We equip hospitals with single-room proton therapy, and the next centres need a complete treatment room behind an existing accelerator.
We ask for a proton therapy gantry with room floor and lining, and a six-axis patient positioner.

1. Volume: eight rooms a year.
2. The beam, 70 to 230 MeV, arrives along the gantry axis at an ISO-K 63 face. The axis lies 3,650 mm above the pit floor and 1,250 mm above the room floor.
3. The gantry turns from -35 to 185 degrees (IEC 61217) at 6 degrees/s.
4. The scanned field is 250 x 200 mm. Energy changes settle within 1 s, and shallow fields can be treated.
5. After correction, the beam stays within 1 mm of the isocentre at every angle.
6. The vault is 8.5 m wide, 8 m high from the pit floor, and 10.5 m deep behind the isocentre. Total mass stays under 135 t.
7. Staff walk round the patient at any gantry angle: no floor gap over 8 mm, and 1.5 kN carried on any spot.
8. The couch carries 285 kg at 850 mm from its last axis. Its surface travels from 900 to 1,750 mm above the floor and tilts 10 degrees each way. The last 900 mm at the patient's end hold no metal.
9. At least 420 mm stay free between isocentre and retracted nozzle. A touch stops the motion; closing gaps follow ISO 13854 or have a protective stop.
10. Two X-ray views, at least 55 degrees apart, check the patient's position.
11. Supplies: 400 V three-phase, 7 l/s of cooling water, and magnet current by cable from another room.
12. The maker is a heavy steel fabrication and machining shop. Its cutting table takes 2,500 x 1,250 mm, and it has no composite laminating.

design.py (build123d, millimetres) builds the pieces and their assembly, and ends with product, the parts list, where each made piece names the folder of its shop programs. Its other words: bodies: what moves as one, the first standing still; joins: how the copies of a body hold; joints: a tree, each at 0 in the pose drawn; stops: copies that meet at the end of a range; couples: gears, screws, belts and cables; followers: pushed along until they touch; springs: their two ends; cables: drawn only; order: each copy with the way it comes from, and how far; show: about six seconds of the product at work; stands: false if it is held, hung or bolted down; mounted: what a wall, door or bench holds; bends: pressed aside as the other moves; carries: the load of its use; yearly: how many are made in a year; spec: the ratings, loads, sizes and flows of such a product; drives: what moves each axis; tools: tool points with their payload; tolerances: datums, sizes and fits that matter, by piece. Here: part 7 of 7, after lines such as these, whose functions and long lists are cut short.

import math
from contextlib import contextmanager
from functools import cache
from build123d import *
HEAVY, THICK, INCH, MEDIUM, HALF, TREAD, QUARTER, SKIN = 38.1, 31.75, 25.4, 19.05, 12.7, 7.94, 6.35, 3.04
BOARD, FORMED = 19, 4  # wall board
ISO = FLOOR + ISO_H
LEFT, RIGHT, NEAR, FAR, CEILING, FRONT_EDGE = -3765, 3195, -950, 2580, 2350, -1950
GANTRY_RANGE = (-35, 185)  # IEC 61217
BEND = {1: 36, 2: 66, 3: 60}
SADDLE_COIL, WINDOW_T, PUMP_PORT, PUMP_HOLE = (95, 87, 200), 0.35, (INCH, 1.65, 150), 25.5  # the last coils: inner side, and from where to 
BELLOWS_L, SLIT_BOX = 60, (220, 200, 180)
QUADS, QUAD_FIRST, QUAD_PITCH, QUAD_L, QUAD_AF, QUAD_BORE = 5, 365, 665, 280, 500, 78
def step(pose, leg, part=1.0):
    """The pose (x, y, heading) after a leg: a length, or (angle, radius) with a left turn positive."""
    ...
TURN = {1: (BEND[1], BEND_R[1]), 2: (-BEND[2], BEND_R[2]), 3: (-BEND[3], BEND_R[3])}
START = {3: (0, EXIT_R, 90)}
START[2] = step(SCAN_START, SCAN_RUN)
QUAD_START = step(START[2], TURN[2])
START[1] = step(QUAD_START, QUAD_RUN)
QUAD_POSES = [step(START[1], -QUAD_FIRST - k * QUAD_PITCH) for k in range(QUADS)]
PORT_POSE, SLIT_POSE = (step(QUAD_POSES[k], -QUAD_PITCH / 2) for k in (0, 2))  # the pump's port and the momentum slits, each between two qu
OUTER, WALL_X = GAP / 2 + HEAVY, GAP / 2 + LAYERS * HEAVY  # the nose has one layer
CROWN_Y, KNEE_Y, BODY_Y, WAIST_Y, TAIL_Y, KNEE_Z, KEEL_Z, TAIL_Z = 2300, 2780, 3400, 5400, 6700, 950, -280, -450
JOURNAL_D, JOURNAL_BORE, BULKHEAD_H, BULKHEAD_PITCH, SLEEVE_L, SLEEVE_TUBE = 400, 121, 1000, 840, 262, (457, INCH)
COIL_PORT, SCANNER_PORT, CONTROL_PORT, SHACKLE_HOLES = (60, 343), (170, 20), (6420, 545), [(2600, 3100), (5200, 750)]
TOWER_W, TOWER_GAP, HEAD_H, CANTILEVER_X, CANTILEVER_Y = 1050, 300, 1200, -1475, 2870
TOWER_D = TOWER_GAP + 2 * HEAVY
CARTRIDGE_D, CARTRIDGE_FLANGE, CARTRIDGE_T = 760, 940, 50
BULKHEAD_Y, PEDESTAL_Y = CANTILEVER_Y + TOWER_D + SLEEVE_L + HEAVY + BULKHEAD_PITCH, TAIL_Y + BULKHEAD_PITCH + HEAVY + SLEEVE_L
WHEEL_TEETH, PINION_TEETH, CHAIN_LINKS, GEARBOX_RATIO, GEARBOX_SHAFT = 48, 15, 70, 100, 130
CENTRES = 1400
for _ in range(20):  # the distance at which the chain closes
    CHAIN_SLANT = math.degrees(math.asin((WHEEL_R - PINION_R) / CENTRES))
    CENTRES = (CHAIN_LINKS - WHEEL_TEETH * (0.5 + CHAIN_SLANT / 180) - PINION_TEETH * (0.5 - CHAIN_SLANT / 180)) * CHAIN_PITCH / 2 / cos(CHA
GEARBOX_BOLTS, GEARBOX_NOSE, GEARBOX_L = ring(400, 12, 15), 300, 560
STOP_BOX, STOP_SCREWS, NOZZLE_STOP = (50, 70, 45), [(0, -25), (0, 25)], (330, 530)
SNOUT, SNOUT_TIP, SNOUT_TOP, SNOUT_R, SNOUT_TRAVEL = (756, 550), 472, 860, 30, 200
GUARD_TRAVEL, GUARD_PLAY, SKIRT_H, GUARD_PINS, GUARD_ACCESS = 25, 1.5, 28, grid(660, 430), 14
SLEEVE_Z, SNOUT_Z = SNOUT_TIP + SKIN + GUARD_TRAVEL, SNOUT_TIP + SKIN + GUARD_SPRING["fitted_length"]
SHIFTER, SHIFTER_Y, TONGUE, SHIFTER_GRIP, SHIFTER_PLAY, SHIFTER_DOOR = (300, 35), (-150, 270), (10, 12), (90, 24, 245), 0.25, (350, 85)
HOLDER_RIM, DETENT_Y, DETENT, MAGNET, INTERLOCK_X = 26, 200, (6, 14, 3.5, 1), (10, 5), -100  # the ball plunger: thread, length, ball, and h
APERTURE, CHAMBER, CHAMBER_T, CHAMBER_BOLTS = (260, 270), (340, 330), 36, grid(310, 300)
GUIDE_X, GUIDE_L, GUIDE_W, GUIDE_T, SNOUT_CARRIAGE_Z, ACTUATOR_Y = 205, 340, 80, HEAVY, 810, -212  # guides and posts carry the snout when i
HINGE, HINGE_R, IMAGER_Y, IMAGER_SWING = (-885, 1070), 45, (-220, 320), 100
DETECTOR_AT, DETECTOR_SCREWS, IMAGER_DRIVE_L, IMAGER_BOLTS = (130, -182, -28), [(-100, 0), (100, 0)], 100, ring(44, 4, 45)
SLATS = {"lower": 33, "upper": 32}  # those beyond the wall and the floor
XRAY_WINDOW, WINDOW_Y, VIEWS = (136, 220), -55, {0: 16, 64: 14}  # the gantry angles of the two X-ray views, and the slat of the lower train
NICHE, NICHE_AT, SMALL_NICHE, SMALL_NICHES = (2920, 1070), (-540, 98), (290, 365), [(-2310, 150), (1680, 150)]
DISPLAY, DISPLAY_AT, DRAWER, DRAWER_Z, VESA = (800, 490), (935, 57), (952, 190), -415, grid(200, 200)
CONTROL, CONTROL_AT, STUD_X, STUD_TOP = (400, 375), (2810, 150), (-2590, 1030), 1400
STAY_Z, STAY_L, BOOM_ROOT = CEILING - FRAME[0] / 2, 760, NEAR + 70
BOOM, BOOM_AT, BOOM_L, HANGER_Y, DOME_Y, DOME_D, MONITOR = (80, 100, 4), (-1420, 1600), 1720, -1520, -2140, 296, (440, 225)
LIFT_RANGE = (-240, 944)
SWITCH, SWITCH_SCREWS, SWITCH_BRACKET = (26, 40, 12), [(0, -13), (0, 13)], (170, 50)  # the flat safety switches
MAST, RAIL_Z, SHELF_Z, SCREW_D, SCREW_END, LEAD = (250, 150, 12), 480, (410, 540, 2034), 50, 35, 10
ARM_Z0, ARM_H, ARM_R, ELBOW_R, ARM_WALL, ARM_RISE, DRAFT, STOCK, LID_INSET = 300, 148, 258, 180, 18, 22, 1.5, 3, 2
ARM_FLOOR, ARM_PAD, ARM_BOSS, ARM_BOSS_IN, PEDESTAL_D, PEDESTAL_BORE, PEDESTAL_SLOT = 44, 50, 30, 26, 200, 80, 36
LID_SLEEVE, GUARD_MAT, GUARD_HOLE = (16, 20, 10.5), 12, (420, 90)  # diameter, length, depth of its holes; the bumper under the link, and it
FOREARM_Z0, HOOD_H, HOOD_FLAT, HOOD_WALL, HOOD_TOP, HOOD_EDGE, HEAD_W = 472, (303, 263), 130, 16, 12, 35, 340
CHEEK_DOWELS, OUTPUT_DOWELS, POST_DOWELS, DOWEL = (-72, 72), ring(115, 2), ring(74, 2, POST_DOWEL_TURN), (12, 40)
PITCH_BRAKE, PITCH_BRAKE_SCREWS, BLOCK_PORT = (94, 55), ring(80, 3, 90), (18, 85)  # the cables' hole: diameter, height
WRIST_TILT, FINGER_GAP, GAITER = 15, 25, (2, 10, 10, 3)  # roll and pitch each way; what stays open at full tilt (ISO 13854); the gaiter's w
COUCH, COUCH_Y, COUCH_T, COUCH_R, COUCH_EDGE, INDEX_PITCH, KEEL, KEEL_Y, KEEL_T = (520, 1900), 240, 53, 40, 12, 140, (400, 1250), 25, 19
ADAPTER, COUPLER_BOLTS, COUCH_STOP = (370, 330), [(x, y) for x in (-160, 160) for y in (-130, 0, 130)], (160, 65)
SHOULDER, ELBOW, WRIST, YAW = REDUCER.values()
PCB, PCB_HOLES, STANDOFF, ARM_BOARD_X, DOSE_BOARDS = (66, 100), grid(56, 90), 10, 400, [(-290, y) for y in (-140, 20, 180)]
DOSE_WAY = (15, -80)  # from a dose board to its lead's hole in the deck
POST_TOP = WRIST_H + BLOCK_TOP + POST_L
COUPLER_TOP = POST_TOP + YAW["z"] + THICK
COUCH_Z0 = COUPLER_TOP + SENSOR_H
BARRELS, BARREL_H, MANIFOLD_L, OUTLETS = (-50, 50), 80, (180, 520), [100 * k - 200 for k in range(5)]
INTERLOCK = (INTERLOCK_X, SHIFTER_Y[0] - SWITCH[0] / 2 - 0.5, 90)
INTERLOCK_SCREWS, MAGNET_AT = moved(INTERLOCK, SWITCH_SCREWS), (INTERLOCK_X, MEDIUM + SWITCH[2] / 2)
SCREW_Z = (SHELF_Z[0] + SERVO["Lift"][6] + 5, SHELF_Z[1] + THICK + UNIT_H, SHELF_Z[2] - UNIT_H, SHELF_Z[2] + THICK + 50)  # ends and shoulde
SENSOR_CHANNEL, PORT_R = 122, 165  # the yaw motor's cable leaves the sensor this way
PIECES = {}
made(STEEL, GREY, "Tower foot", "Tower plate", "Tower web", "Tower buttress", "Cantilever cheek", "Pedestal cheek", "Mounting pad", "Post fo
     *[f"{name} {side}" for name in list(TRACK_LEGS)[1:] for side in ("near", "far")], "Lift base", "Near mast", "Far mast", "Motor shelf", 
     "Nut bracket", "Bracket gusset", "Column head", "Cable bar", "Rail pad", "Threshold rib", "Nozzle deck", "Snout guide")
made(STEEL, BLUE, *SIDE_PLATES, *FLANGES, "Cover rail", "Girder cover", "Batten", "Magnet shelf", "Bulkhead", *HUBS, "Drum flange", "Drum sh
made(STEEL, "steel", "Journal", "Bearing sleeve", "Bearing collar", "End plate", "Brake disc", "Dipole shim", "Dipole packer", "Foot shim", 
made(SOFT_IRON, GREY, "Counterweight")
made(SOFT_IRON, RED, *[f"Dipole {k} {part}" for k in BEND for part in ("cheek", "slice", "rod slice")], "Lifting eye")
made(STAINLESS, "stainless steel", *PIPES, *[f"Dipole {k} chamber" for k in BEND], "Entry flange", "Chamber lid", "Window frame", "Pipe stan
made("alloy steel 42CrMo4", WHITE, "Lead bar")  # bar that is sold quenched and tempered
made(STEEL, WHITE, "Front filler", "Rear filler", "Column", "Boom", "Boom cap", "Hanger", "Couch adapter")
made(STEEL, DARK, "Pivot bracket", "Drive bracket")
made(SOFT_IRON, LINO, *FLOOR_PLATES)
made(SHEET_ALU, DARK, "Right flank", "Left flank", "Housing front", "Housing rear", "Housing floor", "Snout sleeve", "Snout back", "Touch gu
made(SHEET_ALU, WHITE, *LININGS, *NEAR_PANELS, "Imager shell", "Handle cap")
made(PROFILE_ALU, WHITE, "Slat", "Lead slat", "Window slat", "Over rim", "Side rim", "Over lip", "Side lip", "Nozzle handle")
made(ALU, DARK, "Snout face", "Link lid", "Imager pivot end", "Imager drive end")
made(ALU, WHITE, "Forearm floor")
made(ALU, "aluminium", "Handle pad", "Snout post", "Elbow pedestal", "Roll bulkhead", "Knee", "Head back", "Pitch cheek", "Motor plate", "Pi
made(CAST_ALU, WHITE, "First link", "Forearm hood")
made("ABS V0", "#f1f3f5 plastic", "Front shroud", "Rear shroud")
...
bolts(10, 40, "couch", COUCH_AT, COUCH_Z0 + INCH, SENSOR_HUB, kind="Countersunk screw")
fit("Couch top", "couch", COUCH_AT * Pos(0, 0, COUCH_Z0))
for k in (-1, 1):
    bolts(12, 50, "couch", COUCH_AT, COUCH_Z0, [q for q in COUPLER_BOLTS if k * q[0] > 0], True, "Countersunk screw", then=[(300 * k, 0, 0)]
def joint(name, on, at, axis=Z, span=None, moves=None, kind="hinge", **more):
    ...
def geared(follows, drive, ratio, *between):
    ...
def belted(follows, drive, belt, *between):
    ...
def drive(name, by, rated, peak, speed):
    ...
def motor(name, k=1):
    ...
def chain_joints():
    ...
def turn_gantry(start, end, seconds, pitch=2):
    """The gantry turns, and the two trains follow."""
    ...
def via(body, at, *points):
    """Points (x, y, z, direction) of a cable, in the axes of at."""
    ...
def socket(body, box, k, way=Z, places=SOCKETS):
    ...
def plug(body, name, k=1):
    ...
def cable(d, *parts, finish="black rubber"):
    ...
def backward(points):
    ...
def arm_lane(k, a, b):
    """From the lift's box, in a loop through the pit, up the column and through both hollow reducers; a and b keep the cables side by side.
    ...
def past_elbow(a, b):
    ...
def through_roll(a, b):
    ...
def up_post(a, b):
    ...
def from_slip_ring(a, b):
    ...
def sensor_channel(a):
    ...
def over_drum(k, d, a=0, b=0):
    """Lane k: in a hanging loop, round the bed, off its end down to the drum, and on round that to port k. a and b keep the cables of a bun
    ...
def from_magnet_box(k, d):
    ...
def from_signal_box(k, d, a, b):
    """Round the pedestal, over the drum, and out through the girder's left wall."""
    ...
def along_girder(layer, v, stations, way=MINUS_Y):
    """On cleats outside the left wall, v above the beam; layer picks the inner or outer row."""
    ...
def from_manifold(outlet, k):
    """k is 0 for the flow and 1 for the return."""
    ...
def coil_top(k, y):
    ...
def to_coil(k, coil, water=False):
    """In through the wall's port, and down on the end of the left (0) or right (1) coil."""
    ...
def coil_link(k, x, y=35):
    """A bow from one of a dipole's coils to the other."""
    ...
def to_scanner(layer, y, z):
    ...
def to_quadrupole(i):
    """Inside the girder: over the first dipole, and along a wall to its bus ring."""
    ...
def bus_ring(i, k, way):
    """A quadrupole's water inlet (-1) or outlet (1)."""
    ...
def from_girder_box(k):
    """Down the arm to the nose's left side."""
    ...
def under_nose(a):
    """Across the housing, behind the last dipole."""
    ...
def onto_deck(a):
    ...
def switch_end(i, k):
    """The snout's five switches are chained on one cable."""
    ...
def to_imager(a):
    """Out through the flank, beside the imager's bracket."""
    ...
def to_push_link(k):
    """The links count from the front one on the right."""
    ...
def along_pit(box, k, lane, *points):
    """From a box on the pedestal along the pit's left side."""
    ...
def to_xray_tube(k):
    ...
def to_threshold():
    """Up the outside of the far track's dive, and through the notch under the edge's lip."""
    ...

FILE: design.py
# Supplies, from the cabinets to the fixed boxes, one plug or gland a cable:
#   Magnet box: 600 A in single 300 mm2 cores, for dipoles 1 and 2 in series and for dipole 3; 200 A in a 2 x 95 mm2 twin for each quadrupole, with its steering
#     cores; 400 A peak in a 2 x 150 mm2 twin for each axis of the scanner. The thermostats' cores run with them.
#   Water inlet: 6 l/s out and back in two DN50 hoses, shared by the manifold's valves: 4 l/s in DN40 to dipole 3 (280 kW at 230 MeV, 17 K), 0.8 in DN25 to dipole 2 and
#     0.5 in DN20 to dipole 1 (67 kW, 12 K), and the rest in DN10 to the quadrupoles and the scanner.
#   Supply box: gantry servo 400 V 25 A; 400 V 16 A to each X-ray monoblock, which makes its 125 kV inside its own tank; 230 V 1 A to each display; 400 V 2 A to the brake's power pack.
#   Signal box, 24 V: the power pack's dump valves 2.5 A, read head, limit switches, threshold edge, touch panel, camera, monitor, a cable of its own to each dose board (0.3 A),
#     and the trunk to the girder's box, with 24 V 20 A and 48 V 25 A.
#   Girder's box: four push links 48 V 6 A each; 24 V for snout and imager actuators (4 A each, drivers built in), detector, pump 6.5 A, slits, stop button, and the switches of touch guard and range shifter.
#   Lift box: 400 V servo outputs with 24 V brake and encoder cores, one hybrid cable a motor: lift 16 A, shoulder 4 A, elbow 2 A, roll and pitch 1.5 A, yaw 1 A;
#     24 V for the second lift and pitch brakes, the force sensor's board, the link's bumper, the slow zone's switch and the couch's stop button.
#   Each dose board feeds and reads one chamber, and has a stop contact of its own. Any of these, a stop button, a safety edge or a limit switch opens both
#     channels of the stop loop: the beam goes off, the drives stop at their peak torque, then torque goes off and all brakes fall (stop category 1).
# Breakers, fuses and the earth bar stand in the cabinets, and each box earths the steelwork that carries it
# The cleats along the cables are not drawn
ORANGE, GREY_CABLE, FLOW, RETURN = "#e0701a rubber", "grey rubber", "blue rubber", "red rubber"
CORE, QUAD_TWIN, SCAN_TWIN, MAIN_HOSE, HOSE, JUMPER, SMALL_HOSE = 33, 38, 42, 64, {1: 25, 2: 33, 3: 50}, 42, 16
QUAD_LANES, CONTROL_LANE, LANE_X, COIL_X, BUS_Y, BUS_R = (2, 4, 1, 5, 0), 6, (-WALL_X - 120, -WALL_X - 175), 115, -QUAD_L / 2 - 27, 155
STATIONS = [step(START[1], 150), QUAD_POSES[2], step(QUAD_START, 500), QUAD_START, step(START[2], TURN[2], 0.5), START[2]]
*DOSE_BOARD_AT, ARM_BOARD = AT["Sensor board"]
CABLES = [
    cable(22, socket("frame", SUPPLY_BOX, 0), via("frame", G, (700, PEDESTAL_BACK + 650, -1100, (1, 0.6, 0.6)), (CENTRES, PEDESTAL_BACK + GEARBOX_L + 405, -400, Z)), plug("frame", "Gantry"), finish=ORANGE),
    *[cable(16, to_xray_tube(k)) for k in (0, 1)],
    *[cable(8, along_pit(SUPPLY_BOX, 3 + k, 1 + k, (-2700, 2750, 10 - ISO, (0.5, -1, 0)), (-2300 - 20 * k, FAR + 130, -2900, Z), (-2300 - 20 * k, FAR + 130, -400, Z), (x - 120, FAR + 130, z - 20 * k, X), (x, FAR + BOARD, z, MINUS_Y)))
      for k, (x, z) in enumerate((NICHE_AT[0] + v * DISPLAY_AT[0], NICHE_AT[1] + DISPLAY_AT[1]) for v in (-1, 1))],
    # Magnets
    *[cable(QUAD_TWIN, from_magnet_box(k, QUAD_TWIN), to_quadrupole(i)) for i, k in enumerate(QUAD_LANES)],
    cable(CORE, from_magnet_box(3, CORE), via("gantry", G, (30, 6400, 560, MINUS_Y)), via("gantry", on_beam(START[1]), (COIL_X, 110, 490, (0, -1, 0.15)), (COIL_X, -35, 360, MINUS_Z), (COIL_X, -35, coil_top(1, 35), MINUS_Z))),
    cable(CORE, backward(to_coil(1, 0)[1:]), along_girder(0, 315, [1, 2]), to_coil(2, 0)),
    cable(CORE, from_magnet_box(7, CORE), along_girder(1, 240, [0, 1]), to_coil(2, 1)),
    *[cable(CORE, from_magnet_box(8 + k, CORE), along_girder(k, 50, [0, 3, 4, 5]), to_coil(3, k)) for k in (0, 1)],
    *[cable(SCAN_TWIN, from_magnet_box(10 + k, SCAN_TWIN), along_girder(k, -60, [0, 3, 4]), to_scanner(k, SCANNER_PORT[0], 50 * k - 15)) for k in (0, 1)],
    *[cable(CORE, coil_link(k, COIL_X)) for k in BEND],  # they put the coils in series; in dipoles 1 and 2 they are hollow, and do so for the water too
    # Cooling water
    *[line for k, colour in enumerate((FLOW, RETURN)) for line in (
        cable(MAIN_HOSE, via("frame", WATER_INLET, (BARRELS[k], -MANIFOLD_L[0] / 2, INCH + BARREL_H, MINUS_Y)), over_drum(12 + k, MAIN_HOSE)[1:],
              via("gantry", MANIFOLD, (BARRELS[k], -MANIFOLD_L[1] / 2, INCH + BARREL_H, Y)), finish=colour),
        cable(HOSE[1], from_manifold(0, k), to_coil(1, k, True), finish=colour),
        cable(HOSE[2], from_manifold(2, k), along_girder(k, 185, [1]), to_coil(2, k, True), finish=colour),
        cable(HOSE[3], from_manifold(3, k), along_girder(k, -5, [1, 3, 4, 5]), to_coil(3, k, True), finish=colour),
        cable(SMALL_HOSE, from_manifold(4, k), along_girder(k, -105, [1, 3, 4]), to_scanner(k, SCANNER_PORT[0] + 30 * k - 15, 75), finish=colour))],
    cable(JUMPER, coil_link(3, COIL_X + 50), finish=FLOW), cable(JUMPER, coil_link(3, COIL_X + 25, 80), finish=RETURN),  # they join the headers of the last two coils, which are cooled in parallel
    cable(SMALL_HOSE, from_manifold(1, 0), via("gantry", PORT_AT, (LANE_X[0], 60, 130, Z), (-WALL_X + 25, 20, 255, X), (-140, 60, 270, (1, 0.5, 0))), bus_ring(0, -1, MINUS_Z), finish=FLOW),
    *[cable(SMALL_HOSE, bus_ring(i, 1, Z), via("gantry", on_beam(QUAD_POSES[i + 1]), (0, 360, 290, MINUS_Y), (0, -105, 290, MINUS_Y)), bus_ring(i + 1, -1, MINUS_Z), finish=FLOW) for i in range(QUADS - 1)],
    cable(SMALL_HOSE, from_manifold(1, 1), along_girder(0, 120, [1]), via("gantry", on_beam(QUAD_POSES[-1]), (LANE_X[0], 0, 20, MINUS_Y), (-WALL_X + 25, BUS_Y, 0, X), (-BUS_R, BUS_Y, 0, X)), finish=RETURN),
    cable(25, via("gantry", PORT_AT, (0, 0, PORT_Z + PUMP_PORT[2], Z), (75, 0, 250, X), (WALL_X, 0, 250, X)), via("gantry", PUMP, (0, 330, INCH + 170, MINUS_Y), (0, 160, INCH + 170, MINUS_Y)),
          finish="stainless steel"),  # the pump's bellows hose
    # Girder's box and nozzle
    cable(24, from_signal_box(0, 24, 0, 0), along_girder(0, 410, [0, 1, 3]), via("gantry", G, (-720, 2050, 2850, (0, -1, -0.3))), socket("gantry", GIRDER_BOX, 0, MINUS_Z), finish=GREY_CABLE),
    cable(7, from_girder_box(1), onto_deck(30), via("gantry", DECK, (-230, 180, 62, MINUS_Y), (-230, -190, 62, MINUS_Y), (-170, -266, 30, (1, -0.2, -0.6)), (-70, -266, -20, (0.5, 0, -1)), (-28, ACTUATOR_Y, -75, (1, 0.5, 0)))),

    cable(7, from_girder_box(2), to_imager(0), via("gantry", IMAGER_DRIVE, (-30, 18, 35, (1, -0.2, 0)))),
    cable(7, from_girder_box(3), to_imager(-15), via("gantry", IMAGER_DRIVE, (-45, -10, 20, (0.5, -1, 0)), (-15, -60, -30, (0.3, -0.3, -1))),  # along the hinge, in a bow that takes the swing
          via("imager", IMAGER_FAR, (40, -30, 400, (0.3, 0.2, 1)), (75, -85, 455, (0.3, -1, 0.2)), (DETECTOR_AT[0] - 55, DETECTOR_AT[1] + 43, 460, (-0.47, -0.88, 0)))),
    *[cable(8, from_girder_box(4 + k), to_push_link(k)) for k in range(4)],
    cable(5, from_girder_box(8), onto_deck(-18), via("gantry", DECK, (-325, 262, 10, MINUS_Z), (-325, 258, -20, (0, -0.3, -1)), (-330, 225, -150, MINUS_Z)),
          via("snout", SNOUT_FLOOR, (-340, 150, 60, MINUS_Y), (-325, 70, 150, X), (-270, 130, 90, MINUS_Z)), backward(switch_end(1, 1)), finish=GREY_CABLE),
    *[cable(5, switch_end(i, k), via("snout", SNOUT_FLOOR, (k * 366, 150, 6, MINUS_Y), (k * 366, -150, 6, MINUS_Y)), backward(switch_end(i - 1, k)), finish=GREY_CABLE) for i, k in ((1, -1), (3, 1))],
    *[cable(5, via("snout", SNOUT_FLOOR, (INTERLOCK_X + k * SWITCH[1] / 2, INTERLOCK[1], MAGNET_AT[1], (k, 0, 0)), (k * 190, INTERLOCK[1], MAGNET_AT[1], (k, 0, 0))), backward(switch_end(i, -k)), finish=GREY_CABLE)
      for i, k in ((0, -1), (2, 1))],
    cable(5, from_girder_box(9), under_nose(-12), via("gantry", NOZZLE_STOP_AT, (0, 0, -15, Z), (0, 0, 0, Z)), finish=GREY_CABLE),
    cable(8, socket("gantry", GIRDER_BOX, 10), via("gantry", G, (-690, 2050, 2950, Y)), along_girder(1, 440, [3, 1], Y), via("gantry", PORT_AT, (LANE_X[1], -200, 330, Y), (-WALL_X + 25, -28, 262, X), (WALL_X, -28, 262, X)),
          via("gantry", PUMP, (90, 250, INCH + 200, MINUS_Y), (75, 80, INCH + 120, MINUS_Z))),
    cable(8, socket("gantry", GIRDER_BOX, 11), via("gantry", G, (-690, 2050, 2930, Y)), along_girder(1, 420, [3], Y),
          via("gantry", on_beam(SLIT_POSE), (LANE_X[1] - 50, -300, 130, (0, 1, -0.6)), (-WALL_X, 0, 0, X), (-SLIT_BOX[0] / 2, 0, 0, X)), finish=GREY_CABLE),
    *[cable(9, from_signal_box(1 + k, 9, 11 * k - 11, 17), along_girder(0, -150 - 12 * k, [0, 3, 4, 5]), via("gantry", G, (-WALL_X - 20, 800, 1960 + 12 * k, (0.2, -1, -0.8)), (-OUTER - 20, 450 + 10 * k, 1600, MINUS_Z)),
            onto_deck(10 * k - 8), via("gantry", at, *[(10 * k - 15, 130, 45, MINUS_Y)] * (k < 2), (0, 42, 6, (0, -1, -0.5))), finish=GREY_CABLE) for k, at in enumerate(DOSE_BOARD_AT)],
    *[cable(6, via("gantry", at, (0, -42, 6, MINUS_Y), (*DOSE_WAY, -STANDOFF - 4, MINUS_Z), (*DOSE_WAY, -STANDOFF - HALF, MINUS_Z)),
            via("gantry", DECK, (-CHAMBER[0] / 2, (-130, -70, 100)[k], -CHAMBER_T * (2.5 - k), X)), finish=GREY_CABLE) for k, at in enumerate(DOSE_BOARD_AT)],
    # Pedestal, cantilever and room
    cable(8, socket("frame", SIGNAL_BOX, 4), via("frame", POWER_PACK, (0, -200, INCH + 290, Y), (0, 70, INCH + 200, MINUS_Z))),
    cable(10, socket("frame", SUPPLY_BOX, 5), via("frame", POWER_PACK, (-330, -100, INCH + 260, (0.4, 1, 0)), (-90, 220, INCH + 120, X))),
    cable(14, via("frame", POWER_PACK, (105, 70, INCH + 120, X)), via("frame", G, (-590, PEDESTAL_BACK, -900, MINUS_Y), (-590, PEDESTAL_Y, -850, MINUS_Y)),
          via("frame", CALIPER_PAD, (-100, 30, PEDESTAL_Y - TAIL_Y - BULKHEAD_PITCH - HEAVY - 60, X))),  # DN6 pressure hose
    cable(8, along_pit(SIGNAL_BOX, 5, 0, (-2500, 3000, 10 - ISO, (1, -1, 0)), (-2100, 2780, -2900, Z), (-1500, 2810, -600, X), (0, CANTILEVER_Y - CARTRIDGE_T - 13, -296, Z)), finish=GREY_CABLE),
    *[cable(6, along_pit(SIGNAL_BOX, 6 + k, -1 - k, (-2400, 3400, 10 - ISO, (1, -0.5, 0)), (-2080, 3300 + 10 * k, -3200, Z), (-2080, 3300 + 10 * k, (-200, -2600)[k], Z)),
            via("frame", at, (-220, 0, INCH + 50, X), (-90, 0, INCH + 50, X)), finish=GREY_CABLE) for k, at in enumerate(BUMPERS)],
    cable(4, along_pit(SIGNAL_BOX, 8, -3, *to_threshold()), finish=GREY_CABLE),
    cable(8, along_pit(SIGNAL_BOX, 9, 3, (-2860, -1000, 10 - ISO, MINUS_Y), (-2400, -1500, 10 - ISO, X), (2400, -1500, 10 - ISO, X), (3000, NEAR + 95, -2400, Z), (CONTROL_AT[0], NEAR + 95, -400, Z),
                       (CONTROL_AT[0], NEAR + 95, CONTROL_AT[1] - 35, Z), (CONTROL_AT[0], NEAR + 60, CONTROL_AT[1], MINUS_Y)), finish=GREY_CABLE),
    *[cable(6, along_pit(SIGNAL_BOX, 10 + k, 4 + k, (-2880 - 20 * k, 800, 10 - ISO, MINUS_Y), (LEFT - 60, 200 + 10 * k, -2900, Z), (LEFT - 60, 200 + 10 * k, 1300, Z), (LEFT + 60, -600, 1600 + 10 * k, (0.3, -1, 0)),
                         (LEFT + 400, -820, 1600 + 10 * k, X), (BOOM_AT[0] - 80, -810, BOOM_AT[1] + 8 * k, X), (BOOM_AT[0] - 12, BOOM_ROOT, BOOM_AT[1] + 8 * k, MINUS_Y),
                         (BOOM_AT[0] - 14, y + 40, BOOM_AT[1] + 8 * k, MINUS_Y), (BOOM_AT[0], y, BOOM_AT[1] - BOOM[1] / 2, MINUS_Z)), finish=GREY_CABLE) for k, y in enumerate((HANGER_Y, DOME_Y))],
    # Couch robot
    cable(14, socket("frame", LIFT_BOX, 9), via("frame", PIT, (260, -40, 290, (-1, 0.3, 0))), plug("frame", "Lift"), finish=ORANGE),
    cable(7, socket("frame", LIFT_BOX, 10), via("frame", PIT, (0, -320, 500, (-1, 0, 1)), (-150, -200, 1000, Z), (-150, 0, SHELF_Z[2] - 50, Z), (-75, 0, SHELF_Z[2] + THICK + 45, X))),
    cable(5, socket("frame", LIFT_BOX, 11), via("frame", SLOW_SWITCH, (0, -200, SWITCH[2] / 2, Y), (0, -SWITCH[1] / 2, SWITCH[2] / 2, Y)), finish=GREY_CABLE),
    cable(12, arm_lane(5, -8, -18)[:6], via("column", BASE, (SHOULDER["motor"], 150, -250, Z)), plug("column", "Shoulder"), finish=ORANGE),
    cable(5, arm_lane(8, 19, 3)[:9], via("first link", ARM, (GUARD_HOLE[0] - 50, GUARD_HOLE[1], ARM_Z0 + 100, X), (*GUARD_HOLE, ARM_Z0 + ARM_PAD, MINUS_Z), (*GUARD_HOLE, ARM_Z0 + 4, MINUS_Z)), finish=GREY_CABLE),
    cable(10, arm_lane(0, -11, 8), via("forearm", FOREARM, (5, -65, 680, (0.1, -1, 1)), (55, -115, 730, X)), plug("forearm", "Elbow"), finish=ORANGE),
    cable(8, arm_lane(1, 0, 8), past_elbow(0, 8), via("forearm", FOREARM, (580, 25, 705, X)), plug("forearm", "Wrist"), finish=ORANGE),
    cable(8, arm_lane(2, 10, 8), past_elbow(10, 8), through_roll(-7, 3), plug("head", "Wrist", 2), finish=ORANGE),
    cable(6, arm_lane(6, -4, -3), past_elbow(-4, -3), through_roll(-3, -7), via("head", HEAD, (-120, 135, 30, (1, 0.3, -0.5))), via("post", PITCH_BRAKE_AT, (0, 0, PITCH_BRAKE[1], MINUS_Z))),
    cable(7, arm_lane(3, 4, -3), past_elbow(4, -3), through_roll(2, 7), up_post(4, 2), finish=ORANGE),
    cable(7, sensor_channel(4),
          via("couch", COUCH_AT * Rot(0, 0, SENSOR_CHANNEL), (PORT_R - 25, 0, COUPLER_TOP + 12, X), (PORT_R, 0, COUPLER_TOP - 13, MINUS_Z), (PORT_R, 0, COUPLER_TOP - 65, MINUS_Z)), plug("couch", "Yaw"), finish=ORANGE),
    cable(5, arm_lane(7, 12, -3), past_elbow(12, -3), through_roll(9, 2), up_post(0, -4), finish=GREY_CABLE),
    cable(5, sensor_channel(-4),
          via("couch", COUCH_AT, (0, 125, COUPLER_TOP + 14, X), (110, COUCH_STOP[1] + 6, COUPLER_TOP + 12, (1, -0.5, 0)), (COUCH_STOP[0] - STOP_BOX[0] / 2, COUCH_STOP[1], COUPLER_TOP + 12, X)), finish=GREY_CABLE),
    cable(6, arm_lane(4, -12, -3), past_elbow(-12, -3), via("forearm", ARM_BOARD, (-50, 110, 60, (1, 0, -1)), (0, 42, 6, MINUS_Y)), finish=GREY_CABLE),
    cable(6, via("forearm", ARM_BOARD, (0, -42, 6, MINUS_Y), (70, -90, 50, (1, 0, 0.5)), (170, 60, 150, (1, 0.6, 0.4))), through_roll(5, -5), up_post(-4, 2), finish=GREY_CABLE),
    cable(6, from_slip_ring(0, -5), via("couch", COUCH_AT * Rot(0, 0, SENSOR_CHANNEL), (-40, 0, COUPLER_TOP + 14, MINUS_X)), finish=GREY_CABLE),
]

product = {
    "name": "Proton therapy gantry with rolling floor and patient positioner",
    "yearly": 8,
    "pieces": PIECES,

    "bodies": BODIES,
    # Linings, rims, wall panels and door are bonded to their frame with panel adhesive; the beam pipe is welded between the clamp flanges of its bellows
    "joins": JOINS,
    "joints": [
        joint("gantry", "frame", cross(CANTILEVER_Y + TOWER_D / 2), MINUS_Z, GANTRY_RANGE),
        joint("drive pinion", "frame", GEARBOX),
        joint("gantry rotor", "frame", GEARBOX * Pos(0, 0, GEARBOX_L)),
        joint("snout", "gantry", DECK * Pos(0, ACTUATOR_Y), MINUS_Z, (0, SNOUT_TRAVEL), kind="slide"),
        joint("guard", "snout", GUARD * Pos(*GUARD_PINS[0], SNOUT_Z - SNOUT_TIP), Z, (0, GUARD_TRAVEL), kind="slide"),
        joint("shifter", "snout", SNOUT_FLOOR * Pos(0, DETENT_Y), Y, (0, SHIFTER_Y[1] - SHIFTER_Y[0]), kind="slide", comes_out=True, holds_by=["Plunger ball-1", "Range shifter-1"]),
        *[joint(f"detent {k + 1}", "snout", at, MINUS_Z, (0, DETENT[3]), kind="slide") for k, at in enumerate(DETENTS)],
        joint("imager", "gantry", IMAGER_DRIVE, Z, (0, IMAGER_SWING)),
        *chain_joints(),
        joint("lift", "frame", NUT, Z, LIFT_RANGE, "column", "slide", after={"shoulder": -40}),  # the couch swings out from under the nozzle first
        joint("lift screw", "frame", PIT * Pos(0, 0, SCREW_Z[1])),
        joint("shoulder", "column", ARM * Pos(0, 0, ARM_Z0), Z, (-180, 180), "first link"),
        joint("shoulder rotor", "column", SHOULDER_MOTOR),
        joint("elbow", "first link", FOREARM * Pos(0, 0, FOREARM_Z0), Z, (-180, 180), "forearm"),
        joint("elbow rotor", "forearm", ELBOW_MOTOR),
        joint("roll", "forearm", HEAD_BACK_AT, Z, (-WRIST_TILT, WRIST_TILT), "head"),
        joint("roll rotor", "forearm", ROLL_AT),
        joint("pitch", "head", HEAD, Y, (-WRIST_TILT, WRIST_TILT), "post"),
        joint("pitch input", "head", PITCH_AT),
        joint("pitch rotor", "head", PITCH_MOTOR, MINUS_Z),
        joint("yaw", "post", COUCH_AT * Pos(0, 0, POST_TOP), Z, (-180, 180), "couch"),
        joint("yaw input", "couch", COUPLER_AT),
        joint("yaw rotor", "couch", YAW_MOTOR_AT),
    ],
    "couples": [
        belted("drive pinion", "gantry", "Drive chain-1", "Chain pinion-1", "Chain wheel-1"),
        geared("gantry rotor", "drive pinion", GEARBOX_RATIO, "Gearbox input-1", "Gearbox output-1"),
        geared("lift screw", "lift", -360 / LEAD, "Ball screw-1", "Ball nut-1"),
        geared("shoulder rotor", "shoulder", RATIO["Shoulder"], "Shoulder input-1", "Shoulder output-1"),
        geared("elbow rotor", "elbow", RATIO["Elbow"], "Elbow input-1", "Elbow output-1"),
        geared("roll rotor", "roll", RATIO["Wrist"], "Wrist input-1", "Wrist output-1"),
        geared("pitch input", "pitch", RATIO["Wrist"], "Pitch input-1", "Wrist output-2"),
        belted("pitch rotor", "pitch input", "Pitch belt-1", "Pitch pulley-1", "Pitch input pulley-1"),
        geared("yaw input", "yaw", RATIO["Yaw"], "Yaw input-1", "Yaw output-1"),
        belted("yaw rotor", "yaw input", "Yaw belt-1", "Yaw motor pulley-1", "Yaw pulley-1"),
    ],
    "drives": [  # motor torque x ratio x 0.8, or less where the gearing bears less
        drive("gantry", motor("Gantry"), 72000, 96000, 6),  # 280 N m at 320 rpm
        drive("snout", ["Snout actuator-1", "Snout rod-1"], 2000, 3000, 20),
        drive("imager", ["Imager drive-1", "Imager output-1"], 40, 92, 15),
        *[drive(f"{train} bar", [f"Push link-{2 * k + 1}", f"Push rod-{2 * k + 1}"], 10000, 15000, 60) for k, train in enumerate(SLATS)],  # with its twin at the bar's other end
        drive("lift", motor("Lift"), 14000, 28000, 100),  # 28 N m at 600 rpm
        drive("shoulder", motor("Shoulder"), 3000, 7800, 15),  # 21 N m at 500 rpm
        drive("elbow", motor("Elbow"), 1000, 2450, 15),  # 7 N m at 500 rpm
        drive("roll", motor("Wrist"), 2900, 3060, 5),  # 23 N m at 135 rpm; the reducer's starting torque limits the peak
        drive("pitch", motor("Wrist", 2), 2900, 3060, 5),
        drive("yaw", motor("Yaw"), 1300, 2000, 6),  # 3.5 N m at 480 rpm
    ],
    "tools": [{"on": "Couch top-1", "at": point(COUCH_AT, 0, 850, COUCH_Z0 + KEEL_T + COUCH_T), "payload_kg": 285},
              {"on": "Snout face-1", "at": point(SNOUT_FACE, 0, 0, 0), "payload_kg": 25}],
    "stops": [*[{"joint": "lift", "at": at, "between": ["Nut bracket-1", f"Buffer-{k + 1}"]} for k, at in enumerate(LIFT_RANGE)],
              {"joint": "guard", "at": 0, "between": ["Guard pin-1", "Snout face-1"]}, {"joint": "guard", "at": GUARD_TRAVEL, "between": ["Touch guard-1", "Snout sleeve-1"]},
              {"joint": "shifter", "at": 0, "between": ["Range shifter-1", "Shifter holder-1"]}],
    "springs": [{"copy": f"Guard spring-{k + 1}", "from": ["guard", point(GUARD, *q, SKIN)], "to": ["snout", point(SNOUT_FACE, *q, 0)]} for k, q in enumerate(GUARD_PINS)],
    "followers": [{"joint": f"detent {k}", "between": [f"Plunger ball-{k}", "Range shifter-1"], "toward": -1} for k in (1, 2)],
    "bends": [["Wrist gaiter-1", "Head cover-1"]],  # the cover holds its rim, and the folds give
    # The holes for a pair of round dowels are reamed through both pieces at a trial assembly
    "tolerances": {"together": [["Forearm floor", "Forearm hood"], ["Head back", "Pitch cheek"]],
                   "Wrist post": {"features": [{"at": [x, y, DOWEL[1] / 4], "position": 0.08} for x, y in POST_DOWELS]}},
    "cables": CABLES,
    "order": ORDER[0],
    "show": [
        {"move": {"lift": -200, "shoulder": -25, "elbow": -20, "yaw": -20}, "seconds": 1.2},  # to the patient
        {"move": {"lift": 70, "shoulder": 2, "elbow": -8, "yaw": 6}, "seconds": 1.4},  # to the isocentre
        {"move": {"imager": IMAGER_SWING}, "seconds": 0.4},  # the first X-ray view
        *turn_gantry(*VIEWS, 1.5),  # to the second
        {"move": {"roll": 4, "pitch": -4, "imager": 0}, "seconds": 0.6},  # the correction
        {"move": {"roll": 0, "pitch": 0}, "seconds": 0.4},
        *turn_gantry(max(VIEWS), 112, 1.1),
        {"move": {"snout": 130}, "seconds": 0.5},
    ],
    "carries": [{"on": ["Couch top-1"], "newtons": 2800}],
    "stands": False,
    "mounted": [f"{name}-{k + 1}" for name in ("Tower foot", "Post foot", "Lift base") for k in range(len(AT[name]))],
    "spec": {"grams": 120_000_000, "volts": 400,  # supports, room and couch robot are an estimate of 20 t
             "flows": [{"of": "air", "bar": 1, "in": point(EXIT, 0, 0, -20), "out": point(PORT_AT, 0, 0, PUMP_PORT[2]), "bore": 20}]},  # pumping down the beam pipe; the 1 bar is outside it
}
